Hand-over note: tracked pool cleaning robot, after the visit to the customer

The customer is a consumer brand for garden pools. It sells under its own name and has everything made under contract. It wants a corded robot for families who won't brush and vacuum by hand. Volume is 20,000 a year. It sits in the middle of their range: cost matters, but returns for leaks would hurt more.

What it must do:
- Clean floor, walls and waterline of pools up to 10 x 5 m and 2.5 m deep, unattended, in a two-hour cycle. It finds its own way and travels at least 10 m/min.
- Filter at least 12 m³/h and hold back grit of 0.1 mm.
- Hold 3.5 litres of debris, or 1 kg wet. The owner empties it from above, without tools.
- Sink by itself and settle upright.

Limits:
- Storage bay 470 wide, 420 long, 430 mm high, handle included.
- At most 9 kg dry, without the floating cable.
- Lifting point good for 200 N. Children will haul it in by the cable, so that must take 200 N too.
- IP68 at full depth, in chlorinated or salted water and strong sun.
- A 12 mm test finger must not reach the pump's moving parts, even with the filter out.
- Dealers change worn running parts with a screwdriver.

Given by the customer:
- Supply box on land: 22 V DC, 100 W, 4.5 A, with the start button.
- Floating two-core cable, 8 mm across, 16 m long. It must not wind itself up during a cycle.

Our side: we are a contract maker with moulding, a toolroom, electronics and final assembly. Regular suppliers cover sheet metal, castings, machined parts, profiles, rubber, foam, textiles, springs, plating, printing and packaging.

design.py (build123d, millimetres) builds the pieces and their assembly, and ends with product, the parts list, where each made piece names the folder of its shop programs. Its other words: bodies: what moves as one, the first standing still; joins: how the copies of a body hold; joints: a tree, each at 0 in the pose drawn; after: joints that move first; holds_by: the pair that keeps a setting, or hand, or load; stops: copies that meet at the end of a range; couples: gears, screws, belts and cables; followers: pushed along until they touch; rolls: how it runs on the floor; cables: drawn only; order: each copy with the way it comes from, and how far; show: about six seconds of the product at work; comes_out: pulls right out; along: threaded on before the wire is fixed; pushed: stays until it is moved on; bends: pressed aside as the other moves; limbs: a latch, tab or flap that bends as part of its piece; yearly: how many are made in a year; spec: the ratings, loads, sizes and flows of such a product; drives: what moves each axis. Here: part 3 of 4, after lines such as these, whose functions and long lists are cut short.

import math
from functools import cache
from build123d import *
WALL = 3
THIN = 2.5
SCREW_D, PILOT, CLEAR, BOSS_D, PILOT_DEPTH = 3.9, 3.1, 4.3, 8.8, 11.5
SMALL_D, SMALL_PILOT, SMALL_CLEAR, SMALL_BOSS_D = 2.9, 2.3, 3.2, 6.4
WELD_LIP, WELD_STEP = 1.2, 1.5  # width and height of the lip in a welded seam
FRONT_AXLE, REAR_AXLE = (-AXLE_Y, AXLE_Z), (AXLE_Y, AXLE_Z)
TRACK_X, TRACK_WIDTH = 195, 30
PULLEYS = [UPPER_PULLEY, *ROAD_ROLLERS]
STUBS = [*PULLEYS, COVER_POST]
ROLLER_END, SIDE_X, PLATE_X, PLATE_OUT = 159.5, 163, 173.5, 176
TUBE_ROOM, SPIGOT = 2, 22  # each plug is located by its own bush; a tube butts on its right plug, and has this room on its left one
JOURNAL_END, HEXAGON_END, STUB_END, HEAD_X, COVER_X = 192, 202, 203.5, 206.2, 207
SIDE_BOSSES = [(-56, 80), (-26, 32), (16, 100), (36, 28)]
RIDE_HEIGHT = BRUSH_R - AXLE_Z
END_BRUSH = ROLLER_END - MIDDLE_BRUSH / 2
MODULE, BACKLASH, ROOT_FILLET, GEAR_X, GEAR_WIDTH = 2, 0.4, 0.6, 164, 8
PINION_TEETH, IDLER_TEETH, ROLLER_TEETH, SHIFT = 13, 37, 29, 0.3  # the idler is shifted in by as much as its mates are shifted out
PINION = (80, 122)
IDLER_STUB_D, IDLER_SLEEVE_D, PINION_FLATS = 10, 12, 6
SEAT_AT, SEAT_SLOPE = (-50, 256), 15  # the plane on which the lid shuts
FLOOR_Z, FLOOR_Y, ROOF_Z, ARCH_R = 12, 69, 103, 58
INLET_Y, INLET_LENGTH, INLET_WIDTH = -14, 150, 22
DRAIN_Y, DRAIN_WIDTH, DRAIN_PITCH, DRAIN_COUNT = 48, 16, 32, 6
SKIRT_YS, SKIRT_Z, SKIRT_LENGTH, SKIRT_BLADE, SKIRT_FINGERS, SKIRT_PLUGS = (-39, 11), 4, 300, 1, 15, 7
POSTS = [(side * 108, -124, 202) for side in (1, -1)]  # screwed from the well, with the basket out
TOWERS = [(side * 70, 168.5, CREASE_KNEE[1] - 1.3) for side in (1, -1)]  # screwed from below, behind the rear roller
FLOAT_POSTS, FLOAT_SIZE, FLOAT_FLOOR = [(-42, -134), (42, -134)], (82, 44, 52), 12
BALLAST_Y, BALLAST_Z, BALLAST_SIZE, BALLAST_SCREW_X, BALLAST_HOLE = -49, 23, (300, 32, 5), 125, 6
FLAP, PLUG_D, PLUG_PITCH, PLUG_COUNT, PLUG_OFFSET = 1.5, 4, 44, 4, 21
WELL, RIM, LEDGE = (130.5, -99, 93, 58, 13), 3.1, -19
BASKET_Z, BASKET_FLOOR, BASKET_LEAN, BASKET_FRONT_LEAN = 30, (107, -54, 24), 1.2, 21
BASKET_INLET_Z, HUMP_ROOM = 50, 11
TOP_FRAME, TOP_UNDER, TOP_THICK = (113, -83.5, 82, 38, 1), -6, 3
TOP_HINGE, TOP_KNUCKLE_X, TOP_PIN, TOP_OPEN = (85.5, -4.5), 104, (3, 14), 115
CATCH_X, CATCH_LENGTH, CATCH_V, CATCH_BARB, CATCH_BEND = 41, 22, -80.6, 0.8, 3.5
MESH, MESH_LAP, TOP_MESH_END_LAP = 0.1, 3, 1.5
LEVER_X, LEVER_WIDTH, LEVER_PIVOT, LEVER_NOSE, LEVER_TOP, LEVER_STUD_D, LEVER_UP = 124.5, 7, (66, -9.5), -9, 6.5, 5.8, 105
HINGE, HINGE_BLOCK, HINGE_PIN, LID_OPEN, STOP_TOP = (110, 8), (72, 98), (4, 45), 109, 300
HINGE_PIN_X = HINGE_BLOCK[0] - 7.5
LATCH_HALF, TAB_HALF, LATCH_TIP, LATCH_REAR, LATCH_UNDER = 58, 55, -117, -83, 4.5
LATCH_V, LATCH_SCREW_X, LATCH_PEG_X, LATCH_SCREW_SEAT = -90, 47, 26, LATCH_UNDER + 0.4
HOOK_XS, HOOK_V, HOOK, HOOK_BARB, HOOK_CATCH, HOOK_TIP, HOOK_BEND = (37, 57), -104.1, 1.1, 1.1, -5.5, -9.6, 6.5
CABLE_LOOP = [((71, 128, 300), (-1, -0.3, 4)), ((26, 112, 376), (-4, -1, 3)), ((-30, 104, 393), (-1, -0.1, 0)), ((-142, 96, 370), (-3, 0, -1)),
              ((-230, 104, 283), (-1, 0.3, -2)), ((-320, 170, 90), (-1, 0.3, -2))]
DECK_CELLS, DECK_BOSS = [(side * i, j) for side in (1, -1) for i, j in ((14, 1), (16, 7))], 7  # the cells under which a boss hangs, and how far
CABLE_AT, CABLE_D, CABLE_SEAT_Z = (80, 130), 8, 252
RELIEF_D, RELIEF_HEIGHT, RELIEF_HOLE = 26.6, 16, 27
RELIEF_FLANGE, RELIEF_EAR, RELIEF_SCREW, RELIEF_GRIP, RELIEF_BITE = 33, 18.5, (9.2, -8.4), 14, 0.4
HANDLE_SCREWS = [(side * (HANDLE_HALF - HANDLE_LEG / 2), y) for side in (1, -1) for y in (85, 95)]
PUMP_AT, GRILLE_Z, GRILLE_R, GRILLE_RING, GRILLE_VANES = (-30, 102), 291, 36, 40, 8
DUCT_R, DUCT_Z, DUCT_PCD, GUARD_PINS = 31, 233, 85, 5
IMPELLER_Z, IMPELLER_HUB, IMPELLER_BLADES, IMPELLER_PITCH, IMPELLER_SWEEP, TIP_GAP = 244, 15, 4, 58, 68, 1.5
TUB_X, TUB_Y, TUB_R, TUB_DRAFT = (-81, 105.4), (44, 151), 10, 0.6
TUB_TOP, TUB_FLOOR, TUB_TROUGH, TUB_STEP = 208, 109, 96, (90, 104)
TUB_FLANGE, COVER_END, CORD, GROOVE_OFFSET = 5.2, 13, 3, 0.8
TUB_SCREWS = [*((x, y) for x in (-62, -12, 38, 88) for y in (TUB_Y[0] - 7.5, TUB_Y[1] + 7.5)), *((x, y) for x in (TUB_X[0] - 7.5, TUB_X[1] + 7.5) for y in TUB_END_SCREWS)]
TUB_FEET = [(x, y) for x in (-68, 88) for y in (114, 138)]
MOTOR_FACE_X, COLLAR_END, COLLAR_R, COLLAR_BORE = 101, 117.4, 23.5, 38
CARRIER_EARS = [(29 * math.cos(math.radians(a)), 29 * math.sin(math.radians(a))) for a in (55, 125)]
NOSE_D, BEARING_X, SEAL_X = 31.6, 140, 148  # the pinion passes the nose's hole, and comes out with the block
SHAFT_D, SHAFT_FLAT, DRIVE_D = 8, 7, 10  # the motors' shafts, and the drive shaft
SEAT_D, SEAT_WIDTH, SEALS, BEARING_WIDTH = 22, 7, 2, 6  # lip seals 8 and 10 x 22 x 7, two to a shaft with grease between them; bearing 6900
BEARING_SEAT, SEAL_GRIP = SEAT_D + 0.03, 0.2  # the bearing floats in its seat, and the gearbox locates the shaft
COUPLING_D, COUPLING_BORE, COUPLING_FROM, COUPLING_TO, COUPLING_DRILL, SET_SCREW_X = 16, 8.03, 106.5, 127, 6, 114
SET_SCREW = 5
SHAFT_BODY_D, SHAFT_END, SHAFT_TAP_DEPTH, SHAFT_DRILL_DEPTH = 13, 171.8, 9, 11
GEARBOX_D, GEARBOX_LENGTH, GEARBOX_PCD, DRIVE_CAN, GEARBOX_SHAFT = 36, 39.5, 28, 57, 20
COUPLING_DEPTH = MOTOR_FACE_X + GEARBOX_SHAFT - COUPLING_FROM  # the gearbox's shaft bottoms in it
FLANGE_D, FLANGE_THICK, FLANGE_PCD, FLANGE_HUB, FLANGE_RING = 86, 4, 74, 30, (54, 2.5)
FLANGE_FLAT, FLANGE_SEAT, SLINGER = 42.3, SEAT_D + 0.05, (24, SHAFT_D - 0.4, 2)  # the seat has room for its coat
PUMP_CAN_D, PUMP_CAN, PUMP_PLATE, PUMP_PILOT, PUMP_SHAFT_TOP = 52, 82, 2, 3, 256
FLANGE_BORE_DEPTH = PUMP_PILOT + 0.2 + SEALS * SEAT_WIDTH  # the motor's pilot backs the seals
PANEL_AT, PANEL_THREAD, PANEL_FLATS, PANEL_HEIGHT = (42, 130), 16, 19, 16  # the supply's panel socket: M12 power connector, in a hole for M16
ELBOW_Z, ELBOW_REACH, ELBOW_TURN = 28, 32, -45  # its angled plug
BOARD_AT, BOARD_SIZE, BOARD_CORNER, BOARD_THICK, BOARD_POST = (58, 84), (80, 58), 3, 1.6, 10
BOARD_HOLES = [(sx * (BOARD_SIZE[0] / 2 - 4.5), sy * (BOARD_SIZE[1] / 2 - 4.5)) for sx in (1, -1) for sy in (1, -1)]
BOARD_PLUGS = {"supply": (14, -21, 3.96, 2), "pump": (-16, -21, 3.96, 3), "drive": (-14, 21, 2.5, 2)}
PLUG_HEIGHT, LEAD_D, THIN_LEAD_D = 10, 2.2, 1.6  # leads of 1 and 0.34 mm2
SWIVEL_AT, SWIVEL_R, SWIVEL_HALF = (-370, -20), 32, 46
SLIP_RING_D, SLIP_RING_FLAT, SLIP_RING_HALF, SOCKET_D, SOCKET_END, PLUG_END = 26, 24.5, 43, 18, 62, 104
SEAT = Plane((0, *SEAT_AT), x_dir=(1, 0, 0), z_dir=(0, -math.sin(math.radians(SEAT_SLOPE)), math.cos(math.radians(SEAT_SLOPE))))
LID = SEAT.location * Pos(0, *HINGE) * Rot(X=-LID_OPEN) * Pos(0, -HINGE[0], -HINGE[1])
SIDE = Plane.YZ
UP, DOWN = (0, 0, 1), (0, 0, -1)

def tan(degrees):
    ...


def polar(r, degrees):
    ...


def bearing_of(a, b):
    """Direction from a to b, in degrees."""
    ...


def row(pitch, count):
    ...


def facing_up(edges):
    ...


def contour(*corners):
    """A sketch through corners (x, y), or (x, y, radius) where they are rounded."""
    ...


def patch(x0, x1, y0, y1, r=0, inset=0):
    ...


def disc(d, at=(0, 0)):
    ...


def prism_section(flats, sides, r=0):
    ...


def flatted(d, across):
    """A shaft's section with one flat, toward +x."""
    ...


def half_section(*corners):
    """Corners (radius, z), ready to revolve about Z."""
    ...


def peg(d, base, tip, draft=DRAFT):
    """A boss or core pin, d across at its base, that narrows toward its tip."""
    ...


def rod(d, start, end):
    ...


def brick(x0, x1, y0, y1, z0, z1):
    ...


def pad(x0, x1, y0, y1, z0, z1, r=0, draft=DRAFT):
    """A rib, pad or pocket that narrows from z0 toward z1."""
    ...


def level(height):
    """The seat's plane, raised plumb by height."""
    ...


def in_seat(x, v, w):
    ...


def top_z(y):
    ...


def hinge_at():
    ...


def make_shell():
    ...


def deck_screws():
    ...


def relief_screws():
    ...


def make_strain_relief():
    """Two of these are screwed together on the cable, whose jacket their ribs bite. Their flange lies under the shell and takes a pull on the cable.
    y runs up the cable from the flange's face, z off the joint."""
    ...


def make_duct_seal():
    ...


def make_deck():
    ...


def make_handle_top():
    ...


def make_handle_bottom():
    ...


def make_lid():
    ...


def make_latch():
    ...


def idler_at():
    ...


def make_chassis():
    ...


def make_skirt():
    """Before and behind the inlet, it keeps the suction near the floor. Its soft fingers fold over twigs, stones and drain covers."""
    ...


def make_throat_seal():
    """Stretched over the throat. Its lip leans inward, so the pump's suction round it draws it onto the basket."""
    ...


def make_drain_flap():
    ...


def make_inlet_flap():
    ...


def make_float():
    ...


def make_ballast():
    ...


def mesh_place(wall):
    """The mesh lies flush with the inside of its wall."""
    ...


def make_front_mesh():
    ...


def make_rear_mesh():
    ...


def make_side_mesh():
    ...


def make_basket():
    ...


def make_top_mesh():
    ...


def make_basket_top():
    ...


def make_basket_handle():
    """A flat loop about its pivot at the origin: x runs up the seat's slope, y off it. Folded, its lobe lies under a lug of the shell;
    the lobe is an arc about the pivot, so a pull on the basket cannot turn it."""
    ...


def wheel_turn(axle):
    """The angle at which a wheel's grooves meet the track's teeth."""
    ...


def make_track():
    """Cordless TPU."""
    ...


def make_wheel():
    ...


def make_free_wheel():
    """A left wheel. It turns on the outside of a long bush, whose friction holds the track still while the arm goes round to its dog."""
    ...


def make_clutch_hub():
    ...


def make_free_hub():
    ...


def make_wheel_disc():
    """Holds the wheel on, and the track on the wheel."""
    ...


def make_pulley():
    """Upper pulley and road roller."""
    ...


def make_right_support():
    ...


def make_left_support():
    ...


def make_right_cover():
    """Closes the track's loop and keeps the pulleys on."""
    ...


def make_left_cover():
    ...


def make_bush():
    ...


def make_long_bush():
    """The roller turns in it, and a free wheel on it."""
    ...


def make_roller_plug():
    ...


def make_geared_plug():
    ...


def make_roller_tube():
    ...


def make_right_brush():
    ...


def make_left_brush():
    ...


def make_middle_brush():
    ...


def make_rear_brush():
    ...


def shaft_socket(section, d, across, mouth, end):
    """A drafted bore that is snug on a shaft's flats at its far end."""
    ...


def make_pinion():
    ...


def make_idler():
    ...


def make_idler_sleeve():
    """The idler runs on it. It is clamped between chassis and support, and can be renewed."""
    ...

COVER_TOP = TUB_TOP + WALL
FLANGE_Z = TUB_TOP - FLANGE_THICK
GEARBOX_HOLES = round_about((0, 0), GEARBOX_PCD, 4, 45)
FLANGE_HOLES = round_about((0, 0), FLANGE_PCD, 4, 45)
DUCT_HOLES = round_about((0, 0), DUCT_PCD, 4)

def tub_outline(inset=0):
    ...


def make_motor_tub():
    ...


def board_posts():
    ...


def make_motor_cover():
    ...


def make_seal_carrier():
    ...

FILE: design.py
def drive_shaft_outline():
    """(radius, z) from the coupling's end to the pinion's."""
    big, body, small = COUPLING_D / 2, SHAFT_BODY_D / 2, DRIVE_D / 2
    return [(big - 0.4, COUPLING_FROM), (big, COUPLING_FROM + 0.4), (big, COUPLING_TO - big + body), (body, COUPLING_TO), (body, BEARING_X), (small, BEARING_X), (small, SHAFT_END - 1.2), (small - 0.5, SHAFT_END)]


def make_drive_shaft():
    bore, bore_end, end = COUPLING_BORE / 2, COUPLING_FROM + COUPLING_DEPTH, Vector(0, 0, SHAFT_END)
    with BuildPart() as shaft:
        revolve(half_section((0, COUPLING_FROM), *drive_shaft_outline(), (0, SHAFT_END)), Axis.Z)
        revolve(half_section((0, COUPLING_FROM), (bore + 0.4, COUPLING_FROM), (bore, COUPLING_FROM + 0.4), (bore, bore_end), (COUPLING_DRILL / 2, bore_end), (COUPLING_DRILL / 2, bore_end + 0.5),
                             (0, bore_end + 0.5 + COUPLING_DRILL / 2 / tan(70))), Axis.Z, mode=Mode.SUBTRACT)
        add([brick(side * PINION_FLATS / 2, side * 10, -10, 10, SIDE_X, SHAFT_END + 1) for side in (1, -1)], mode=Mode.SUBTRACT)
        add([peg(4, end, end - (0, 0, 1), 30), rod(3, end, end - (0, 0, SHAFT_TAP_DEPTH)), rod(2.5, end, end - (0, 0, SHAFT_DRILL_DEPTH))], mode=Mode.SUBTRACT)  # M3, with a centre
        add(rod(4, (0, 0, SET_SCREW_X), (10, 0, SET_SCREW_X)), mode=Mode.SUBTRACT)  # M4
    return shaft.part


def pump_flange(stock=0):
    """Carries the pump motor and its seals, and its heat to the water. z = 0 is the motor's face."""
    bore = FLANGE_RING[0]
    groove, top, seat = [(bore / 2 + 3.4, FLANGE_THICK), (bore / 2 + 3.3, FLANGE_THICK - 1.9), (bore / 2, FLANGE_THICK - 1.9), (bore / 2 - 0.1, FLANGE_THICK)], FLANGE_BORE_DEPTH + 2, FLANGE_SEAT / 2
    inside = [(seat - stock - 0.6, FLANGE_BORE_DEPTH - stock, 0.8), (seat - stock, 0)] if stock else [(seat, FLANGE_BORE_DEPTH), (seat, 0.5), (seat + 0.5, 0)]
    with BuildPart() as flange:
        revolve(half_section((FLANGE_D / 2, 0), (FLANGE_D / 2 - 0.15, FLANGE_THICK), *groove, (FLANGE_HUB / 2, FLANGE_THICK, 1.5), (FLANGE_HUB / 2 - 0.5, top, 1.5), (7.1, top), (7, inside[0][1]), *inside), Axis.Z)
        add(pad(FLANGE_FLAT, FLANGE_D, -20, 20, FLANGE_THICK + 1, 0, draft=1.5), mode=Mode.SUBTRACT)  # the gate is trimmed here
        add([peg(CLEAR + 0.4, (*at, -0.01), (*at, FLANGE_THICK + 0.01), 2.5) for at in FLANGE_HOLES], mode=Mode.SUBTRACT)
    return flange.part


def make_pump_flange():
    return pump_flange()


def make_slinger():
    """Stretched onto the pump's shaft, it roofs the seals and throws sand off."""
    return ring(*SLINGER)


def blade_sections(inner, outer, low, high):
    """Radial sections of one blade: a left-handed screw, which lifts the water as it turns anticlockwise, seen from above."""
    angles = [k * IMPELLER_SWEEP / 6 for k in range(7)]
    return [Rot(Z=-a) * Pos(Z=IMPELLER_Z + IMPELLER_PITCH * a / 360) * half_section((inner, low), (outer, low), (outer, high), (inner, high)) for a in angles]


def make_impeller():
    with BuildPart() as blade:
        loft(blade_sections(IMPELLER_HUB / 2 - 2, DUCT_R - TIP_GAP, 0.5, 2.9))
    with BuildPart() as impeller:
        revolve(half_section((0, IMPELLER_Z), (IMPELLER_HUB / 2, IMPELLER_Z), (IMPELLER_HUB / 2 - 0.15, PUMP_SHAFT_TOP + 3, 1), (0, PUMP_SHAFT_TOP + 3)), Axis.Z)
        with PolarLocations(0, IMPELLER_BLADES):
            add(blade.part)
        add(shaft_socket(flatted, SHAFT_D, SHAFT_FLAT, IMPELLER_Z, PUMP_SHAFT_TOP), mode=Mode.SUBTRACT)
        add(rod(CLEAR, (0, 0, IMPELLER_Z), (0, 0, PUMP_SHAFT_TOP + 4)), mode=Mode.SUBTRACT)
    return impeller.part


DUCT_TOP, DUCT_OUT = GRILLE_Z - WALL, DUCT_R + 2.7
BARB, BARB_WIDTH, BARB_Z = 0.8, 10, DUCT_TOP - 3.4


def make_pump_cover():
    """Bell mouth and duct round the impeller; two barbs at its top hold the grille."""
    rim = DUCT_PCD / 2 + 5
    barb = half_section((DUCT_OUT - 1, BARB_Z), (DUCT_OUT + BARB, BARB_Z), (DUCT_OUT + BARB, BARB_Z + 0.5), (DUCT_OUT - 0.3, DUCT_TOP - 0.6), (DUCT_OUT - 1, DUCT_TOP - 0.6))
    with BuildPart() as duct:
        revolve(half_section((DUCT_R, DUCT_Z, 6), (rim, DUCT_Z), (rim, DUCT_Z + WALL), (DUCT_OUT + 0.5, DUCT_Z + WALL, 0.8), (DUCT_OUT - 0.05, DUCT_TOP), (DUCT_R + 0.55, DUCT_TOP)), Axis.Z)
        add((Solid.revolve(barb, 360, Axis.Z) & brick(-rim, rim, -BARB_WIDTH / 2, BARB_WIDTH / 2, DUCT_Z, GRILLE_Z)).solids())
        add([rod(CLEAR, (*at, DUCT_Z - 1), (*at, DUCT_Z + WALL + 1)) for at in DUCT_HOLES], mode=Mode.SUBTRACT)
    return duct.part


def grille_window(side):
    """It takes a barb, and the screwdriver that prises the grille off."""
    return brick(side * DUCT_R, side * 3 * GRILLE_R, -BARB_WIDTH / 2 - 0.6, BARB_WIDTH / 2 + 0.6, BARB_Z - 0.25, DUCT_TOP - 0.3)


def make_grille():
    skirt, bore = DUCT_TOP - 7, DUCT_OUT + 0.15
    spine = [Vector(polar(r, a)) for r, a in ((2, 0), (18, 14), (DUCT_R + 2, 40))]
    edge = lambda off: [p + Vector(polar(off, 90 + 33 * k)) for k, p in enumerate(spine)]
    vane = facing_up([Edge.make_three_point_arc(*edge(0.7)), Edge.make_line(edge(0.7)[2], edge(-0.7)[2]), Edge.make_three_point_arc(*edge(-0.7)[::-1]), Edge.make_line(edge(-0.7)[0], edge(0.7)[0])])
    short_vane = Rot(Z=180 / GRILLE_VANES) * vane.cut(disc(GRILLE_RING))
    with BuildPart() as grille:
        revolve(half_section((bore + 0.8, skirt), (bore + 0.1, skirt + 1.2), (bore, DUCT_TOP), (DUCT_R + 0.6, DUCT_TOP), (DUCT_R + 0.6, GRILLE_Z), (GRILLE_R - 0.2, GRILLE_Z, 1.5), (GRILLE_R, skirt)), Axis.Z)
        add([grille_window(side) for side in (1, -1)], mode=Mode.SUBTRACT)
        with BuildSketch(Plane.XY.offset(DUCT_TOP)):
            Circle(GRILLE_RING / 2 + 0.7)
            Circle(GRILLE_RING / 2 - 0.7, mode=Mode.SUBTRACT)
            Circle(3.5)
            with PolarLocations(0, GRILLE_VANES):
                add([vane, short_vane])
        extrude(amount=WALL)
    return grille.part


def make_board():
    with BuildPart() as board:
        with BuildSketch():
            RectangleRounded(*BOARD_SIZE, BOARD_CORNER)
            with Locations(*BOARD_HOLES):
                Circle(SMALL_CLEAR / 2, mode=Mode.SUBTRACT)
        extrude(amount=BOARD_THICK)
    return board.part


def make_swivel_half():
    """Two of these, welded rim to rim round the slip ring, make a float."""
    r, sleeve = SWIVEL_R, SLIP_RING_D / 2 + THIN
    with BuildPart() as half:
        revolve(half_section((SOCKET_D / 2 + 0.5, 0), (r, 0), (r - 0.8, SWIVEL_HALF, 12), (SOCKET_D / 2 + 0.5, SWIVEL_HALF)), Axis.Z)
        revolve(half_section((sleeve, -1), (r - THIN, -1), (r - THIN - 0.8, SWIVEL_HALF - THIN, 12 - THIN), (sleeve + 0.5, SWIVEL_HALF - THIN, 1)), Axis.Z, mode=Mode.SUBTRACT)
        loft([Pos(Z=z) * flatted(SLIP_RING_D + 2 * play, SLIP_RING_FLAT + 2 * play) for z, play in ((-1, 0.45), (SLIP_RING_HALF, 0.02))], ruled=True, mode=Mode.SUBTRACT)
        # a lip round one half of the rim, and a rebate for the other piece's lip round the rest
        add(Pos(Z=-WELD_STEP) * ring(2 * (r - THIN + WELD_LIP), 2 * (r - THIN), WELD_STEP + 0.5) & brick(-r, r, 0.2, r, -r, r))
        add(rod(2 * (r - THIN + WELD_LIP + 0.1), (0, 0, -1), (0, 0, WELD_STEP + 0.2)) - rod(2 * sleeve + 2, (0, 0, -2), (0, 0, 4)) & brick(-r, r, -r, 0, -r, r), mode=Mode.SUBTRACT)
    return half.part


# ---------------------------------------------------------------- bought parts


def make_gearbox():
    with BuildPart() as box:
        Cylinder(GEARBOX_D / 2, GEARBOX_LENGTH, align=(Align.CENTER, Align.CENTER, Align.MAX))
        chamfer(box.edges().filter_by(GeomType.CIRCLE), 0.4)
        add(rod(SEAT_D, (0, 0, -1), (0, 0, 2.5)))
        add([rod(3, (*at, -7), (*at, 1)) for at in GEARBOX_HOLES] + [rod(SHAFT_D + 0.2, (0, 0, -7), (0, 0, 3))], mode=Mode.SUBTRACT)
    return box.part


DRIVE_TERMINALS = [(x, 0, -GEARBOX_LENGTH - DRIVE_CAN - 5) for x in (11.8, -11.8)]
PUMP_TERMINALS = [(PUMP_CAN_D / 2 + 4, y, -PUMP_PLATE - PUMP_CAN + 34) for y in (8, 2)]


def make_drive_motor():
    end = -GEARBOX_LENGTH - DRIVE_CAN
    with BuildPart() as motor:
        add(rod(GEARBOX_D - 0.2, (0, 0, end), (0, 0, -GEARBOX_LENGTH)))
        fillet(motor.edges().group_by(Axis.Z)[0], 1)
        add(rod(11.5, (0, 0, end - 2), (0, 0, end + 1)))
        add([brick(x - 0.25, x + 0.25, -1.6, 1.6, z - 1, end + 1) for x, _, z in DRIVE_TERMINALS])
    return motor.part


def motor_shaft(start, end, flat_from):
    with BuildPart() as shaft:
        add(rod(SHAFT_D, (0, 0, start), (0, 0, end)))
        chamfer(shaft.edges().group_by(Axis.Z)[-1], 0.4)
        add(brick(SHAFT_FLAT - SHAFT_D / 2, 10, -10, 10, flat_from, end + 1), mode=Mode.SUBTRACT)
    return shaft.part


def make_gearbox_shaft():
    return motor_shaft(-7, GEARBOX_SHAFT, 5)


def make_pump_motor():
    end = -PUMP_PLATE - PUMP_CAN
    with BuildPart() as motor:
        add(rod(PUMP_CAN_D, (0, 0, end), (0, 0, -1)))
        fillet(motor.edges().group_by(Axis.Z)[0], 2)
        extrude(patch(-32, 32, -32, 32, 6), -PUMP_PLATE)
        add([rod(SEAT_D - 0.04, (0, 0, -1), (0, 0, PUMP_PILOT)), rod(20, (0, 0, end - 3), (0, 0, end + 1))])
        add([brick(20, x + 1, y - 0.3, y + 0.3, z - 2, z + 2) for x, y, z in PUMP_TERMINALS])
        add([rod(CLEAR, (*at, -3), (*at, 1)) for at in FLANGE_HOLES] + [rod(SHAFT_D + 0.1, (0, 0, end + 4), (0, 0, 4)), rod(17, (0, 0, 1.5), (0, 0, 4))], mode=Mode.SUBTRACT)
    return motor.part


def make_pump_shaft():
    top = PUMP_SHAFT_TOP - FLANGE_Z
    with BuildPart() as shaft:
        add(motor_shaft(-PUMP_PLATE - PUMP_CAN + 4.1, top, IMPELLER_Z - FLANGE_Z - 0.5))
        add(rod(4, (0, 0, top - 10), (0, 0, top + 1)), mode=Mode.SUBTRACT)  # M4
    return shaft.part


def lip_seal(shaft):
    """The sprung side, +z, faces the water, and a second lip lies behind it."""
    r, room, w = shaft / 2, (SEAT_D + SEAL_GRIP - shaft) / 2, SEAT_WIDTH
    case = [(0.93, 0), (1, 0.1), (1, 0.9), (0.93, 1), (0.76, 1), (0.72, 0.95), (0.72, 0.28)]
    lips = [(0.3, 0.28), (0.25, 0.42), (0.3, 0.56), (0.3, 0.76), (0.36, 0.8), (0.36, 0.88), (0.3, 0.95), (0.23, 0.95), (-0.02, 0.72), (0.17, 0.3), (0, 0.06), (0.06, 0)]
    with BuildPart() as seal:
        revolve(half_section(*((r + a * room, b * w) for a, b in case), *((r + a * w, b * w) for a, b in lips)), Axis.Z)
    return seal.part


def ring(outer, inner, height):
    with BuildPart() as part:
        with BuildSketch():
            Circle(outer / 2)
            Circle(inner / 2, mode=Mode.SUBTRACT)
        extrude(amount=height)
    return part.part


def o_ring(bore, cord):
    with BuildPart() as part:
        Torus((bore + cord) / 2, cord / 2)
    return part.part


def make_cover_seal():
    """An O-ring of 3 mm cord, as it lies in the tub's groove."""
    path = tub_outline(-GROOVE_OFFSET).outer_wire()
    with BuildPart() as seal:
        sweep(Plane(path @ 0, z_dir=path % 0) * disc(CORD), path)
    return seal.part


def pan_screw(d, length, tapping=True):
    """Cross-recessed pan head; z = 0 is the face that bears."""
    head, height = (0.95 * d, 0.83 * d) if tapping else {3: (2.8, 2.4), 4: (4, 3.1)}[d]
    point = [(0.1 * d, -length), (d / 2, 0.8 * d - length)] if tapping else [(0.38 * d, -length), (d / 2, 0.12 * d - length)]
    with BuildPart() as screw:
        revolve(half_section((0, -length), *point, (d / 2, 0), (head, 0), (head, height, 0.48 * height), (0, height)), Axis.Z)
        cross = contour((-0.55 * d, height + 0.1), (-0.15 * d, 0.42 * height), (0.15 * d, 0.42 * height), (0.55 * d, height + 0.1))
        extrude([Plane.XZ * cross, Plane.YZ * cross], 0.11 * d, both=True, mode=Mode.SUBTRACT)
    return screw.part

def make_set_screw():
    with BuildPart() as screw:
        revolve(half_section((0, -SET_SCREW), (1.55, -SET_SCREW), (2, 0.5 - SET_SCREW), (2, 0), (0, 0)), Axis.Z)
        extrude(prism_section(2, 6), -1.95, mode=Mode.SUBTRACT)
    return screw.part


def dowel(d, length):
    with BuildPart() as pin:
        Cylinder(d / 2, length, align=(Align.CENTER, Align.CENTER, Align.MIN))
        chamfer(pin.edges().filter_by(GeomType.CIRCLE), d / 10)
    return pin.part


def make_socket_body():
    """Potted, so that the block stays tight with the plug off."""
    with BuildPart() as body:
        revolve(half_section((0, -9), (PANEL_THREAD / 2 - 0.7, -9), (PANEL_THREAD / 2, -8.3), (PANEL_THREAD / 2, 5.5), (6, 5.5), (6, PANEL_HEIGHT), (0, PANEL_HEIGHT)), Axis.Z)
        extrude(Pos(Z=1) * prism_section(PANEL_FLATS, 6), 4.5, dir=UP)
        extrude(Pos(Z=PANEL_HEIGHT) * flatted(9, 8), -8, mode=Mode.SUBTRACT)
    return body.part


def make_socket_washer():
    return ring(PANEL_FLATS, PANEL_THREAD + 0.2, 1)


def make_socket_nut():
    with BuildPart() as nut:
        extrude(prism_section(PANEL_FLATS, 6).cut(disc(PANEL_THREAD)), 4, dir=UP)
    return nut.part


def make_block_plug():
    """Angled, with a knurled nut; the cable leaves along +x."""
    with BuildPart() as plug:
        revolve(half_section((0, PANEL_HEIGHT), (6, PANEL_HEIGHT), (6, 8), (8, 8, 0.5), (8, 19), (7, 19), (7, ELBOW_Z + 7, 4), (0, ELBOW_Z + 7)), Axis.Z)
        add(peg(13, (0, 0, ELBOW_Z), (ELBOW_REACH, 0, ELBOW_Z), 2))
        extrude(Pos(Z=PANEL_HEIGHT) * flatted(8.9, 7.9), -7.5)
    return plug.part


def make_slip_ring():
    """The case, with the socket for the robot's cable."""
    with BuildPart() as case:
        extrude(flatted(SLIP_RING_D, SLIP_RING_FLAT), SLIP_RING_HALF, both=True)
        add(rod(SOCKET_D, (0, 0, 0), (0, 0, SOCKET_END)))
        add(rod(12.1, (0, 0, -10), (0, 0, -SOCKET_END)), mode=Mode.SUBTRACT)
        extrude(Pos(Z=SOCKET_END) * flatted(12, 10.5), -12, mode=Mode.SUBTRACT)
    return case.part


def make_slip_rotor():
    """It carries the socket for the cable from the supply box."""
    with BuildPart() as rotor:
        add([rod(12, (0, 0, -10.1), (0, 0, -SOCKET_END)), rod(SOCKET_D, (0, 0, -SLIP_RING_HALF - 0.1), (0, 0, -SOCKET_END))])
        extrude(Pos(Z=-SOCKET_END) * flatted(12, 10.5), 12, mode=Mode.SUBTRACT)
    return rotor.part


def make_cable_plug():
    nut = SOCKET_END - 10
    with BuildPart() as plug:
        revolve(half_section((0, SOCKET_END), (SOCKET_D / 2, SOCKET_END), (SOCKET_D / 2, nut), (13, nut, 1), (13, SOCKET_END + 8, 2), (9.5, SOCKET_END + 8), (6.5, PLUG_END, 1), (0, PLUG_END)), Axis.Z)
        extrude(Pos(Z=SOCKET_END) * flatted(11.9, 10.4), -11.5)
    return plug.part


# ---------------------------------------------------------------- places

SIDES = (1, -1)
RIDE = Pos(Z=RIDE_HEIGHT)
PUMP = Pos(*PUMP_AT, FLANGE_Z)
PANEL = Pos(*PANEL_AT, COVER_TOP) * Rot(Z=ELBOW_TURN)
BOARD = Pos(*BOARD_AT, TUB_TOP - BOARD_POST) * Rot(X=180)


def on_side(side, at, turn=0, x=0):
    """On a cross axis through at = (y, z), with z pointing outward from x."""
    return SIDE.location * Pos(*at) * Rot(Z=turn) * Rot(X=90 - 90 * side) * Pos(Z=x)


def on_roller(axle, side=1, x=0):
    return on_side(side, axle, wheel_turn(axle), x)


def meshed(at, teeth, mate_at, mate_teeth, mate_turn):
    """The angle at which a gear's gaps take its mate's teeth."""
    way = bearing_of(mate_at, at)
    return way + 180 + (180 + (way - mate_turn) * mate_teeth) / teeth


def driven(at, way):
    """A screw whose head bears at at, and whose shank points that way."""
    return Plane(at, z_dir=-Vector(way)).location


def on_cable(side):
    """A half of the strain relief."""
    return Plane((*CABLE_AT, CABLE_SEAT_Z), x_dir=(0, side, 0), z_dir=(side, 0, 0)).location


def on_lever(side, x):
    return on_side(side, tuple(in_seat(0, *LEVER_PIVOT))[1:], SEAT_SLOPE, x)


IDLER_TURN = meshed(idler_at(), IDLER_TEETH, REAR_AXLE, ROLLER_TEETH, wheel_turn(REAR_AXLE))
DRIVE = on_side(1, PINION, meshed(PINION, PINION_TEETH, idler_at(), IDLER_TEETH, IDLER_TURN))
GEAR_MOTOR = on_side(1, PINION, x=MOTOR_FACE_X)
SWIVEL = Pos(*SWIVEL_AT, SWIVEL_R) * Rot(X=-90)
AXLES = (FRONT_AXLE, REAR_AXLE)

if __name__ == "__main__":
    screw, small_screw = pan_screw(SCREW_D, 13), pan_screw(SMALL_D, 9.5)
    long_screw, short_screw = pan_screw(SCREW_D, 16), pan_screw(SMALL_D, 8)
    motor_screw, washer, large_washer = pan_screw(3, 10, False), ring(7, 3.2, 0.5), ring(12, 4.3, 1)
    pump_seal, drive_seal, skirt, relief = lip_seal(SHAFT_D), lip_seal(DRIVE_D), make_skirt(), make_strain_relief()
    free_wheel, long_bush = make_free_wheel(), make_long_bush()
    track, wheel, wheel_disc, pulley, bush = make_track(), make_wheel(), make_wheel_disc(), make_pulley(), make_bush()
    tube, plug, rear_brush = make_roller_tube(), make_roller_plug(), make_rear_brush()
    block, side_mesh, basket_handle = make_float(), make_side_mesh(), make_basket_handle()
    hinge_pin, top_pin, swivel_half = dowel(*HINGE_PIN), dowel(*TOP_PIN), make_swivel_half()
    roof = ROOF_Z + WALL
    assembly = Compound(children=[
        RIDE * make_chassis(),  # Chassis-1
        RIDE * Pos(0, DRAIN_Y - PLUG_OFFSET, FLOOR_Z) * Rot(X=180) * make_drain_flap(),  # Drain flap-1
        *[RIDE * Pos(0, y, FLOOR_Z) * Rot(X=180) * skirt for y in SKIRT_YS],  # Skirt
        RIDE * make_throat_seal(),  # Throat seal-1
        RIDE * Pos(0, BALLAST_Y, BALLAST_Z) * make_ballast(),  # Ballast-1
        *[RIDE * driven((side * BALLAST_SCREW_X, BALLAST_Y, BALLAST_Z + BALLAST_SIZE[2]), DOWN) * screw for side in SIDES],  # Ballast screw
        *[RIDE * Pos(*at, roof) * block for at in FLOAT_POSTS],  # Float
        *[RIDE * Pos(*at, roof + FLOAT_FLOOR) * large_washer for at in FLOAT_POSTS],  # Float washer
        *[RIDE * driven((*at, roof + FLOAT_FLOOR + 1), DOWN) * screw for at in FLOAT_POSTS],  # Float screw
        RIDE * make_motor_tub(),  # Motor tub-1
        *[RIDE * driven((*at, TUB_FLOOR - WALL), UP) * screw for at in TUB_FEET],  # Foot screw
        RIDE * GEAR_MOTOR * make_gearbox(),  # Gearbox-1
        RIDE * GEAR_MOTOR * make_drive_motor(),  # Drive motor-1
        RIDE * DRIVE * Pos(Z=MOTOR_FACE_X) * make_gearbox_shaft(),  # Gearbox shaft-1
        *[RIDE * on_side(1, PINION, x=TUB_X[1]) * Pos(*at) * motor_screw for at in GEARBOX_HOLES],  # Motor screw
        RIDE * DRIVE * make_drive_shaft(),  # Drive shaft-1
        RIDE * DRIVE * Pos(SHAFT_FLAT - SHAFT_D / 2 + SET_SCREW, 0, SET_SCREW_X) * Rot(Y=90) * make_set_screw(),  # Set screw-1
        RIDE * on_side(1, PINION) * make_seal_carrier(),  # Seal carrier-1
        RIDE * on_side(1, PINION, x=COLLAR_END - 1.35) * o_ring(COLLAR_BORE, 2),  # Carrier O-ring-1
        *[RIDE * on_side(1, PINION, x=COLLAR_END + WALL) * Pos(*ear) * screw for ear in CARRIER_EARS],  # Carrier screw
        RIDE * DRIVE * Pos(Z=BEARING_X) * ring(13.8, DRIVE_D, BEARING_WIDTH),  # Inner ring-1
        RIDE * DRIVE * Pos(Z=BEARING_X) * ring(SEAT_D, 14, BEARING_WIDTH),  # Outer ring-1
        *[RIDE * DRIVE * Pos(Z=SEAL_X + k * SEAT_WIDTH) * drive_seal for k in range(SEALS)],  # Drive seal
        RIDE * DRIVE * make_pinion(),  # Pinion-1
        RIDE * DRIVE * Pos(Z=GEAR_X + GEAR_WIDTH) * ring(9, 3.2, 0.8),  # Pinion washer-1
        RIDE * DRIVE * Pos(Z=GEAR_X + GEAR_WIDTH + 0.8) * pan_screw(3, 8, False),  # Pinion screw-1
        RIDE * on_side(1, idler_at(), IDLER_TURN) * make_idler(),  # Idler-1
        RIDE * on_side(1, idler_at(), x=SIDE_X) * make_idler_sleeve(),  # Idler sleeve-1
        RIDE * Pos(Z=TUB_TOP - 2.3 + CORD / 2 - 0.35) * make_cover_seal(),  # Cover seal-1
        RIDE * make_motor_cover(),  # Motor cover-1
        *[RIDE * driven((*at, COVER_TOP), DOWN) * screw for at in TUB_SCREWS],  # Tub screw
        RIDE * BOARD * make_board(),  # Board-1
        *[RIDE * driven((*at, TUB_TOP - BOARD_POST - BOARD_THICK), UP) * small_screw for at in board_posts()],  # Board screw
        RIDE * PANEL * make_socket_body(),  # Socket body-1
        RIDE * PANEL * make_socket_washer(),  # Socket washer-1
        RIDE * PANEL * Pos(Z=-WALL - 4) * make_socket_nut(),  # Socket nut-1
        RIDE * PANEL * make_block_plug(),  # Block plug-1
        RIDE * PUMP * make_pump_flange(),  # Pump flange-1
        RIDE * PUMP * Pos(Z=FLANGE_THICK - 0.95) * o_ring(*FLANGE_RING),  # Flange O-ring-1
        RIDE * PUMP * make_pump_motor(),  # Pump motor-1
        RIDE * PUMP * make_pump_shaft(),  # Pump shaft-1
        *[RIDE * PUMP * driven((*at, -PUMP_PLATE), UP) * long_screw for at in FLANGE_HOLES],  # Flange screw
        *[RIDE * PUMP * Pos(Z=FLANGE_BORE_DEPTH - (k + 1) * SEAT_WIDTH) * pump_seal for k in range(SEALS)],  # Lip seal
        RIDE * PUMP * Pos(Z=FLANGE_BORE_DEPTH + 2.6) * make_slinger(),  # Slinger-1
        RIDE * Pos(*PUMP_AT) * make_impeller(),  # Impeller-1
        RIDE * driven((*PUMP_AT, PUMP_SHAFT_TOP + 3), DOWN) * pan_screw(4, 12, False),  # Impeller screw-1
        RIDE * Pos(*PUMP_AT) * make_pump_cover(),  # Pump cover-1
        *[RIDE * Pos(*PUMP_AT) * driven((*at, DUCT_Z + WALL), DOWN) * screw for at in DUCT_HOLES],  # Duct screw
        RIDE * Pos(*PUMP_AT, DUCT_Z + WALL) * make_duct_seal(),  # Duct seal-1
        RIDE * Pos(*PUMP_AT) * make_grille(),  # Grille-1
        RIDE * SIDE.location * make_right_support(),  # Right support-1
        RIDE * SIDE.location * make_left_support(),  # Left support-1
        *[RIDE * on_side(side, at, x=PLATE_OUT) * screw for side in SIDES for at in SIDE_BOSSES],  # Support screw
        RIDE * on_side(1, idler_at(), x=PLATE_OUT) * screw,  # Idler screw-1
        *[RIDE * on_side(1, axle) * bush for axle in AXLES],  # Bush
        *[RIDE * on_side(-1, axle, 180) * long_bush for axle in AXLES],  # Long bush
        *[RIDE * on_roller(axle, x=TUBE_ROOM / 2) * tube for axle in AXLES],  # Roller tube
        *[RIDE * on_roller(axle, side) * plug for axle, side in ((FRONT_AXLE, 1), (FRONT_AXLE, -1), (REAR_AXLE, -1))],  # Roller plug
        RIDE * on_roller(REAR_AXLE) * make_geared_plug(),  # Geared plug-1
        RIDE * on_roller(FRONT_AXLE) * make_middle_brush(),  # Middle brush-1
        RIDE * on_roller(FRONT_AXLE, x=ROLLER_END - END_BRUSH / 2) * make_right_brush(),  # Right brush-1
        RIDE * on_roller(FRONT_AXLE, x=END_BRUSH / 2 - ROLLER_END) * make_left_brush(),  # Left brush-1
        *[RIDE * on_roller(REAR_AXLE, x=side * ROLLER_END / 2) * rear_brush for side in SIDES],  # Rear brush
        *[RIDE * on_roller(axle) * wheel for axle in AXLES],  # Wheel
        *[RIDE * on_roller(axle, -1) * free_wheel for axle in AXLES],  # Free wheel
        RIDE * on_roller(FRONT_AXLE, -1) * make_free_hub(),  # Free hub-1
        RIDE * on_roller(REAR_AXLE, -1) * make_clutch_hub(),  # Clutch hub-1
        *[RIDE * on_roller(axle, side) * wheel_disc for axle in AXLES for side in SIDES],  # Wheel disc
        *[RIDE * on_roller(axle, side, HEAD_X) * screw for axle in AXLES for side in SIDES],  # Wheel screw
        *[RIDE * on_side(side, at) * pulley for side in SIDES for at in PULLEYS],  # Pulley
        *[RIDE * SIDE.offset(side * TRACK_X).location * track for side in SIDES],  # Track
        RIDE * SIDE.location * make_right_cover(),  # Right cover-1
        RIDE * SIDE.location * make_left_cover(),  # Left cover-1
        *[RIDE * on_side(side, at, x=HEAD_X) * screw for side in SIDES for at in STUBS],  # Cover screw
        RIDE * make_shell(),  # Shell-1
        *[RIDE * driven((x, y, z + WALL), DOWN) * screw for x, y, z in POSTS],  # Post screw
        *[RIDE * driven((x, y, z - WALL), UP) * screw for x, y, z in TOWERS],  # Tower screw
        RIDE * make_handle_bottom(),  # Handle bottom-1
        RIDE * make_handle_top(),  # Handle top-1
        *[RIDE * driven((x, y, top_z(y) - 4.6), UP) * screw for x, y in HANDLE_SCREWS],  # Handle screw
        RIDE * make_deck(),  # Deck-1
        *[RIDE * driven((x, y, top_z(y) - DECK_BOSS - THIN), UP) * small_screw for x, y in deck_screws()],  # Deck screw
        *[RIDE * on_cable(side) * relief for side in SIDES],  # Strain relief
        *[RIDE * on_cable(side) * Pos(-RELIEF_SCREW[0], RELIEF_SCREW[1], THIN) * small_screw for side in SIDES],  # Clamp screw
        *[RIDE * driven((x, y, z - WALL), UP) * small_screw for x, y, z in relief_screws()],  # Relief screw
        RIDE * LID * make_lid(),  # Lid-1
        RIDE * LID * make_latch(),  # Latch-1
        *[RIDE * LID * driven((side * LATCH_SCREW_X, LATCH_V, LATCH_SCREW_SEAT), UP) * short_screw for side in SIDES],  # Latch screw
        *[RIDE * on_side(side, tuple(hinge_at())[1:], x=HINGE_PIN_X) * hinge_pin for side in SIDES],  # Hinge pin
        RIDE * make_basket(),  # Basket-1
        RIDE * mesh_place("front") * make_front_mesh(),  # Front mesh-1
        RIDE * mesh_place("rear") * make_rear_mesh(),  # Rear mesh-1
        RIDE * mesh_place("right") * side_mesh,  # Side mesh-1
        RIDE * mesh_place("left") * Pos(Z=MESH) * Rot(Y=180) * side_mesh,  # Side mesh-2
        RIDE * Pos(0, INLET_Y + PLUG_OFFSET, BASKET_INLET_Z) * make_inlet_flap(),  # Inlet flap-1
        RIDE * SEAT.location * make_basket_top(),  # Basket top-1
        RIDE * SEAT.location * Pos(Z=TOP_UNDER) * make_top_mesh(),  # Top mesh-1
        *[RIDE * on_side(side, tuple(in_seat(0, *TOP_HINGE))[1:], x=TOP_KNUCKLE_X + 4.8 - TOP_PIN[1]) * top_pin for side in SIDES],  # Top pin
        *[RIDE * on_lever(1, side * LEVER_X) * basket_handle for side in SIDES],  # Basket handle
        *[RIDE * on_lever(side, LEVER_X + 1.4) * washer for side in SIDES],  # Lever washer
        *[RIDE * on_lever(side, LEVER_X + 1.9) * small_screw for side in SIDES],  # Lever screw
        SWIVEL * make_cable_plug(),  # Cable plug-1
        SWIVEL * make_slip_rotor(),  # Slip rotor-1
        SWIVEL * make_slip_ring(),  # Slip ring-1
        *[SWIVEL * Rot(X=turn) * swivel_half for turn in (0, 180)],  # Swivel half
    ])

# ---------------------------------------------------------------- product

X = [1, 0, 0]
LEFT, REARWARD, FORWARD, ABOVE, BELOW = [-1, 0, 0], [0, 1, 0], [0, -1, 0], [0, 0, 1], [0, 0, -1]
GEAR_MOTOR_NAME = "planetary gear motor 36 mm, 24 V, 110 rpm, 1.5 N m"
PUMP_MOTOR_NAME = "brushed DC motor 52 mm, 24 V, 65 W, 3000 rpm, 0.2 N m, ball bearings"
SOCKET_NAME = "potted panel socket M12 power, 2 poles, 12 A, IP68, M16 x 1.5 mounting thread"
SEAL_NAME = "twin-lip rotary shaft seal {} x 22 x 7, NBR, stainless spring, packed with grease"
SLIP_RING_NAME = "sealed slip ring, 2 poles, 10 A, IP68, for a pull of 200 N, with a keyed socket at each end"
SHELL_GREY, BLACK, PALE, CREAM = "#4a4b4f plastic", "#1c1d20 plastic", "#c9ccca plastic", "#cfc6a8 plastic"


def made(material, finish, *names):
    return {name: {"folder": name.lower().replace(" ", "_"), "material": material, "finish": finish} for name in names}


def stainless(size, *names):
    return {name: {"bought": size, "material": "stainless steel 316", "finish": "stainless steel"} for name in names}


def copies(name, *numbers):
    return [f"{name}-{k}" for k in numbers]


def every(name, count):
    return copies(name, *range(1, count + 1))


def thread(male, d, pitch, start, end):
    return {"male": male, "d": d, "pitch": pitch, "from": list(start), "to": list(end)}


def riding(x, y, z):
    """A point of the robot, over the floor."""
    return [x, y, z + RIDE_HEIGHT]


def cross_hinge(name, at, on="frame", x=0, **more):
    return {"name": name, "type": "hinge", "on": on, "moves": name, "at": riding(x, *tuple(at)[-2:]), "axis": X, **more}


def put(names, way, travel):
    return {"put": names if isinstance(names, list) else [names], "from": list(way), "travel": travel}


def both(name, travel, right=(1,), left=(2,)):
    return [put(copies(name, *right), X, travel), put(copies(name, *left), LEFT, travel)]


def group(name, first, *steps):
    return {"group": name, "steps": [{"put": first if isinstance(first, list) else [first]}, *steps]}


def way_of(place, direction=UP):
    return list(Plane(place).from_local_coords(Vector(direction)) - place.position)


def cable(d, colour, *stations):
    return {"d": d, "finish": f"{colour} rubber", "through": [["frame", riding(*at), list(way)] for at, way in stations]}


def pin_at(plug, pin):
    """Where a lead enters one of the board's plugs."""
    x, y, pitch, poles = BOARD_PLUGS[plug]
    return tuple((BOARD * Pos(x + row(pitch, poles)[pin * (poles - 1)], y, BOARD_THICK + PLUG_HEIGHT)).position)


def lead(colour, start, way, plug, pin, *between, d=LEAD_D):
    return cable(d, colour, (start, way), *between, (pin_at(plug, pin), ABOVE))


def service_loop(pin):
    """The drive's leads lie coiled in the tub, so that they are plugged in with the cover held beside it."""
    return [((x, y, z + 4 * pin), way) for x, y, z, way in ((22, 80, 148, X), (66, 60, 150, X), (90, 96, 152, REARWARD), (66, 134, 152, LEFT), (40, 100, 156, FORWARD))]


# Slack beside the tub lets the shell be lifted until a hand reaches the plug, and keeps any pull off the socket.
CABLE_SLACK = [((104, 72, 232), (2, -1, -1)), ((140, 56, 194), BELOW), ((142, 92, 160), REARWARD), ((138, 128, 192), ABOVE), ((108, 130, 216), LEFT)]
LEADS = list(enumerate(("red", "black")))
PULLEY_NAMES = [f"{side} {name}" for side in ("right", "left") for name in ("upper pulley", "front road roller", "rear road roller")]
OFF_SEAT = list(SEAT.z_dir)
HANDS = (("right", 1), ("left", -1))
HOOKS_BENT, HANDLES_UP = {f"{name} hook": HOOK_BEND for name, _ in HANDS}, {f"{name} handle": -LEVER_UP for name, _ in HANDS}
TONGUE_ROOT = (level(LEDGE + THIN + 0.6) * Pos(0, CATCH_V + 1)).position

product = {
    "name": "Tracked pool-cleaning robot",
    "yearly": 20000,
    "pieces": {
        **made("ASA", SHELL_GREY, "Shell"),
        **made("ASA", "#2c2d31 plastic", "Deck", "Strain relief"),
        **made("ASA", "#b4b8b4 plastic", "Handle top", "Handle bottom"),
        **made("PC", "#4c4638 smoked clear plastic", "Lid"),
        **made("ABS", "#6f7f90 plastic", "Latch"),
        **made("ABS", BLACK, "Chassis", "Right support", "Left support", "Right cover", "Left cover", "Pump cover"),
        **made("PVC", BLACK, "Roller tube"),
        **made("ABS", "#34363a plastic", "Grille"),
        **made("PP", "#2c2e33 plastic", "Basket", "Basket top"),
        **made("fabric", "#96999e plastic", "Front mesh", "Rear mesh", "Side mesh", "Top mesh"),
        **made("rubber EPDM", "black rubber", "Drain flap", "Inlet flap", "Skirt", "Throat seal", "Slinger"),
        **made("foam", "black rubber", "Duct seal"),  # closed-cell EPDM sponge
        **made("TPU", "#27282c plastic", "Track"),
        **made("TPE", CREAM, "Right brush", "Left brush"),
        **made("TPE", BLACK, "Middle brush", "Rear brush"),
        **made("acetal (POM)", BLACK, "Wheel", "Free wheel", "Roller plug", "Geared plug", "Basket handle"),
        **made("acetal (POM)", PALE, "Wheel disc", "Pulley", "Bush", "Long bush", "Clutch hub", "Free hub", "Pinion", "Idler"),
        **made("PBT-GF30", "#8b8e92 plastic", "Motor tub", "Motor cover", "Seal carrier"),
        **made("PP-GF30", "#34363a plastic", "Impeller"),
        **made("aluminium A380", "dark grey paint", "Pump flange"),
        **made("stainless steel 316", "stainless steel", "Ballast", "Drive shaft", "Idler sleeve"),
        **made("ABS", "white plastic", "Swivel half"),
        **made("foam", "white plastic", "Float"),
        **made("FR4", "green plastic", "Board"),
        "Gearbox": {"bought": GEAR_MOTOR_NAME, "material": "steel", "finish": "steel", "grams": 182, "threads": [thread(False, 3, 0.5, (*at, 0), (*at, -7)) for at in GEARBOX_HOLES]},
        "Drive motor": {"bought": GEAR_MOTOR_NAME, "material": "steel", "finish": "zinc steel", "grams": 215},
        "Gearbox shaft": {"bought": GEAR_MOTOR_NAME, "material": "steel", "finish": "steel", "grams": 11},
        "Pump motor": {"bought": PUMP_MOTOR_NAME, "material": "steel", "finish": "zinc steel", "grams": 780},
        "Pump shaft": {"bought": PUMP_MOTOR_NAME, "material": "stainless steel 316", "finish": "stainless steel", "grams": 50,
                       "threads": [thread(False, 4, 0.7, (0, 0, PUMP_SHAFT_TOP - FLANGE_Z), (0, 0, PUMP_SHAFT_TOP - FLANGE_Z - 10))]},
        "Inner ring": {"bought": "BEARING 6900"},
        "Outer ring": {"bought": "BEARING 6900"},
        **{name: {"bought": SEAL_NAME.format(d), "material": "rubber NBR", "finish": "black rubber", "grams": 5} for name, d in (("Lip seal", SHAFT_D), ("Drive seal", DRIVE_D))},
        "Carrier O-ring": {"bought": f"ORING {COLLAR_BORE}x2", "material": "rubber NBR"},
        "Flange O-ring": {"bought": "ORING {}x{}".format(*FLANGE_RING), "material": "rubber NBR"},
        "Cover seal": {"bought": "O-ring 180 x 3, NBR 70", "material": "rubber NBR", "finish": "black rubber", "grams": 5},
        "Socket body": {"bought": SOCKET_NAME, "material": "PBT-GF30", "finish": "black plastic", "grams": 9,
                        "threads": [thread(True, PANEL_THREAD, 1.5, (0, 0, 1), (0, 0, -9)), thread(True, 12, 1, (0, 0, PANEL_HEIGHT), (0, 0, 5.5))]},
        "Socket washer": {"bought": SOCKET_NAME, "material": "rubber NBR", "finish": "black rubber", "grams": 0.2},
        "Socket nut": {"bought": SOCKET_NAME, "material": "PBT-GF30", "finish": "black plastic", "grams": 1, "threads": [thread(False, PANEL_THREAD, 1.5, (0, 0, 4), (0, 0, 0))]},
        "Block plug": {"bought": "angled cable plug M12 power, 2 poles, 12 A, IP68, with locking nut", "material": "PBT-GF30", "finish": "black plastic", "grams": 14,
                       "threads": [thread(False, 12, 1, (0, 0, 8), (0, 0, PANEL_HEIGHT))]},
        "Slip ring": {"bought": SLIP_RING_NAME, "material": "PBT-GF30", "finish": "black plastic", "grams": 85,
                      "threads": [thread(True, SOCKET_D, 1.5, (0, 0, SOCKET_END), (0, 0, SOCKET_END - 14))]},
        "Slip rotor": {"bought": SLIP_RING_NAME, "material": "PBT-GF30", "finish": "black plastic", "grams": 25},
        "Cable plug": {"bought": "keyed cable plug, 2 poles, 10 A, IP68, for a pull of 200 N, with locking nut", "material": "PA6", "finish": "black plastic", "grams": 22,
                       "threads": [thread(False, SOCKET_D, 1.5, (0, 0, SOCKET_END - 10), (0, 0, SOCKET_END))]},
        **stainless("TAPPING 3.9x13", "Ballast screw", "Float screw", "Foot screw", "Carrier screw", "Tub screw", "Duct screw", "Support screw", "Idler screw",
                    "Wheel screw", "Cover screw", "Post screw", "Tower screw", "Handle screw"),
        **stainless("TAPPING 3.9x16", "Flange screw"),
        **stainless("TAPPING 2.9x9.5", "Board screw", "Lever screw", "Deck screw", "Clamp screw", "Relief screw"),
        **stainless("TAPPING 2.9x8", "Latch screw"),
        # These four come with a locking patch, which isn't drawn
        **stainless("ISO7045 M3x10", "Motor screw"),
        **stainless("ISO7045 M3x8", "Pinion screw"),
        **stainless("ISO7045 M4x12", "Impeller screw"),
        **stainless(f"ISO4026 M4x{SET_SCREW}", "Set screw"),
        **stainless("ISO7089 M3", "Lever washer"),
        **stainless("large washer ISO7093 M3, 9 x 0.8, stainless A4", "Pinion washer"),
        **stainless("large washer ISO7093 M4, 12 x 1, stainless A4", "Float washer"),
        **stainless("knurled pin {} x {}, stainless A4".format(*HINGE_PIN), "Hinge pin"),
        **stainless("knurled pin {} x {}, stainless A4".format(*TOP_PIN), "Top pin"),
    },
    "bodies": {
        "frame": ["Chassis-1"],
        "front roller": ["Roller tube-1", *copies("Roller plug", 1, 2), "Middle brush-1", "Right brush-1", "Left brush-1", "Wheel-1", "Free hub-1", *copies("Wheel disc", 1, 2), *copies("Wheel screw", 1, 2)],
        "rear roller": ["Roller tube-2", "Roller plug-3", "Geared plug-1", *every("Rear brush", 2), "Wheel-2", "Clutch hub-1", *copies("Wheel disc", 3, 4), *copies("Wheel screw", 3, 4)],
        "left front wheel": ["Free wheel-1"],
        "left rear wheel": ["Free wheel-2"],
        **{name: [f"Pulley-{k}"] for k, name in enumerate(PULLEY_NAMES, 1)},
        "idler": ["Idler-1"],
        "pinion": ["Gearbox shaft-1", "Drive shaft-1", "Set screw-1", "Inner ring-1", "Pinion-1", "Pinion washer-1", "Pinion screw-1"],
        "impeller": ["Pump shaft-1", "Slinger-1", "Impeller-1", "Impeller screw-1"],
        "lid": ["Lid-1", "Latch-1", *every("Latch screw", 2)],
        "basket": ["Basket-1", "Front mesh-1", "Rear mesh-1", "Inlet flap-1", *(c for name in ("Side mesh", "Top pin", "Lever washer", "Lever screw") for c in every(name, 2))],
        "basket top": ["Basket top-1", "Top mesh-1"],
        "right handle": ["Basket handle-1"],
        "left handle": ["Basket handle-2"],
        "swivel": ["Slip rotor-1"],
    },
    "joins": [
        ["Handle top-1", "Handle bottom-1", "weld"],
        ["Swivel half-1", "Swivel half-2", "weld"],
        ["Grille-1", "Pump cover-1", "snap"],
        ["Drain flap-1", "Chassis-1", "snap"],
        ["Inlet flap-1", "Basket-1", "snap"],
        *[[skirt, "Chassis-1", "snap"] for skirt in every("Skirt", 2)],
        ["Throat seal-1", "Chassis-1", "press"],
        *[[brush, "Roller tube-1", "press"] for brush in ("Middle brush-1", "Right brush-1", "Left brush-1")],
        *[[brush, "Roller tube-2", "press"] for brush in every("Rear brush", 2)],
        ["Inner ring-1", "Drive shaft-1", "press"],
        ["Slinger-1", "Pump shaft-1", "press"],
        *[[seal, "Seal carrier-1", "press"] for seal in every("Drive seal", SEALS)],
        *[[seal, "Pump flange-1", "press"] for seal in every("Lip seal", SEALS)],
        *[[pin, "Shell-1", "press"] for pin in every("Hinge pin", 2)],
        *[[pin, "Basket-1", "press"] for pin in every("Top pin", 2)],
        *[["Basket-1", mesh, "overmould"] for mesh in ("Front mesh-1", "Rear mesh-1", *every("Side mesh", 2))],
        ["Basket top-1", "Top mesh-1", "overmould"],
    ],
    "joints": [
        cross_hinge("rear roller", REAR_AXLE),
        cross_hinge("front roller", FRONT_AXLE),
        cross_hinge("left rear wheel", REAR_AXLE, x=-TRACK_X),
        cross_hinge("left front wheel", FRONT_AXLE, x=-TRACK_X),
        *[cross_hinge(name, PULLEYS[k % 3], x=TRACK_X * SIDES[k // 3]) for k, name in enumerate(PULLEY_NAMES)],
        cross_hinge("idler", idler_at(), x=GEAR_X),
        cross_hinge("pinion", PINION, x=GEAR_X),
        {"name": "impeller", "type": "hinge", "on": "frame", "moves": "impeller", "at": riding(*PUMP_AT, IMPELLER_Z), "axis": ABOVE},
        cross_hinge("lid", hinge_at(), range=[0, LID_OPEN], after=HOOKS_BENT, holds_by="hand"),
        {"name": "basket", "type": "slide", "on": "frame", "moves": "basket", "at": riding(0, INLET_Y, BASKET_Z), "axis": ABOVE, "range": [0, 300], "comes_out": True,
         "after": HANDLES_UP, "holds_by": "hand"},
        *[cross_hinge(f"{name} handle", in_seat(0, *LEVER_PIVOT), "basket", side * LEVER_X, range=[-LEVER_UP, 0], holds_by="hand") for name, side in HANDS],
        cross_hinge("basket top", in_seat(0, *TOP_HINGE), "basket", range=[-TOP_OPEN, 0], after={f"{name} tongue": CATCH_BEND for name, _ in HANDS}, holds_by="hand"),
        {"name": "swivel", "type": "hinge", "on": "frame", "moves": "swivel", "at": [*SWIVEL_AT, SWIVEL_R], "axis": REARWARD},
    ],
    "limbs": [
        *[{"name": f"{name} hook", "of": "Latch-1", "box": [[min(side * x for x in HOOK_XS) - 0.2, HOOK_V - 2, HOOK_TIP - 1], [max(side * x for x in HOOK_XS) + 0.2, HOOK_V + 2, LATCH_UNDER - 0.3]],
           "at": riding(*(LID * Pos(side * sum(HOOK_XS) / 2, HOOK_V + HOOK / 2, LATCH_UNDER - 0.3)).position), "axis": X, "range": [0, HOOK_BEND]} for name, side in HANDS],
        *[{"name": f"{name} tongue", "of": "Basket-1", "box": [[side * CATCH_X - CATCH_LENGTH / 2 - 0.3, TONGUE_ROOT.Y - 1.6, TONGUE_ROOT.Z],
                                                                [side * CATCH_X + CATCH_LENGTH / 2 + 0.3, TONGUE_ROOT.Y + 1.6, TONGUE_ROOT.Z + 20]],
           "at": riding(side * CATCH_X, TONGUE_ROOT.Y, TONGUE_ROOT.Z), "axis": LEFT, "range": [0, CATCH_BEND]} for name, side in HANDS],
    ],
    "stops": [
        {"joint": "lid", "at": 0, "between": ["Lid-1", "Shell-1"]},
        {"joint": "lid", "at": LID_OPEN, "between": ["Lid-1", "Shell-1"]},
        {"joint": "basket", "at": 0, "between": ["Basket-1", "Shell-1"]},
    ],
    "couples": [
        {"follows": "idler", "drive": "rear roller", "ratio": -ROLLER_TEETH / IDLER_TEETH, "between": ["Idler-1", "Geared plug-1"]},
        {"follows": "pinion", "drive": "idler", "ratio": -IDLER_TEETH / PINION_TEETH, "between": ["Pinion-1", "Idler-1"]},
        {"follows": "front roller", "drive": "rear roller", "between": ["Wheel-1", "Wheel-2"], "belt": "Track-1"},
        *[{"follows": name, "drive": "rear roller", "between": [f"Pulley-{k}", "Wheel-2"], "belt": "Track-1"} for k, name in enumerate(PULLEY_NAMES[:3], 1)],
        {"follows": "left front wheel", "drive": "left rear wheel", "between": ["Free wheel-1", "Free wheel-2"], "belt": "Track-2"},
        *[{"follows": name, "drive": "left rear wheel", "between": [f"Pulley-{k}", "Free wheel-2"], "belt": "Track-2"} for k, name in enumerate(PULLEY_NAMES[3:], 4)],
    ],
    "followers": [{"joint": "left rear wheel", "between": ["Free wheel-2", "Clutch hub-1"], "pushed": True}],
    "bends": [["Throat seal-1", "Basket-1"]],
    "rolls": {"along": FORWARD, "wheels": [["front roller", "Right brush-1", "Middle brush-1", "Left brush-1"], ["rear roller", *every("Rear brush", 2)]], "driven_by": "rear roller"},
    "drives": [
        {"joint": "rear roller", "by": ["Gearbox-1", "Gearbox shaft-1"], "rated": 2.7, "peak": 2.7, "speed": 270},
        {"joint": "impeller", "by": ["Pump motor-1", "Pump shaft-1"], "rated": 0.2, "peak": 0.25, "speed": 16500},
    ],

    # Rails: 22 V, 4.5 A from the supply box on land, which has the start and stop button and cuts this rail; 3.3 V, 20 mA from the board's regulator.
    # Supply: floating cable, swivel, strain relief, sealed plug and socket, plug J1, fuse F1. Its 3 m to the swivel are drawn short, and the 13 m beyond are left out
    # Pump motor, 3.5 A: switched by Q1, plug J2; shunt R1, read by amplifier U5, tells when it runs in air, and the controller then stops both motors.
    # Drive motor, held to 0.9 A: reversing bridge U3, plug J3; shunt R8 tells a wall or a jam. No brakes or encoders; the accelerometer is on the board.
    "cables": [
        cable(CABLE_D, "#c4cac2", (tuple((PANEL * Pos(ELBOW_REACH, 0, ELBOW_Z)).position), way_of(PANEL, X)), *CABLE_SLACK,
              ((*CABLE_AT, CABLE_SEAT_Z - RELIEF_GRIP), ABOVE), ((*CABLE_AT, CABLE_SEAT_Z + RELIEF_HEIGHT), ABOVE), *CABLE_LOOP,
              ((SWIVEL_AT[0], SWIVEL_AT[1] + PLUG_END, SWIVEL_R - RIDE_HEIGHT), FORWARD)),
        *[lead(colour, (PANEL_AT[0] + 4 * pin - 2, PANEL_AT[1], COVER_TOP - 9), BELOW, "supply", pin, ((56 + 4 * pin, 118, 170), (1, -1, 0))) for pin, colour in LEADS],
        *[lead(colour, tuple((PUMP * Pos(PUMP_TERMINALS[pin])).position), X, "pump", pin, ((24, 110 - 6 * pin, 166), X)) for pin, colour in LEADS],
        *[lead(colour, tuple((GEAR_MOTOR * Pos(DRIVE_TERMINALS[pin])).position), ABOVE, "drive", pin, *service_loop(pin), d=THIN_LEAD_D) for pin, colour in LEADS],
    ],
    "order": [
        group("drive shaft", "Drive shaft-1", put(["Inner ring-1", "Outer ring-1"], X, 35)),
        group("gear motor", ["Gearbox-1", "Drive motor-1", "Gearbox shaft-1"], put("@drive shaft", X, 20), put("Set screw-1", way_of(DRIVE, X), 10)),
        group("carrier", "Seal carrier-1", *(put(seal, X, 20) for seal in every("Drive seal", SEALS))),
        group("pump", "Pump flange-1", *(put(seal, BELOW, 20) for seal in every("Lip seal", SEALS)), put(["Pump motor-1", "Pump shaft-1"], BELOW, 60), put("Slinger-1", ABOVE, 40),
              put("Flange O-ring-1", ABOVE, 60)),
        group("cover", "Motor cover-1", put("@pump", BELOW, 65), put(every("Flange screw", 4), BELOW, 20), put(["Socket body-1", "Socket washer-1"], ABOVE, 15),
              put("Socket nut-1", BELOW, 10), put("Board-1", BELOW, 20), put(every("Board screw", 4), BELOW, 12)),
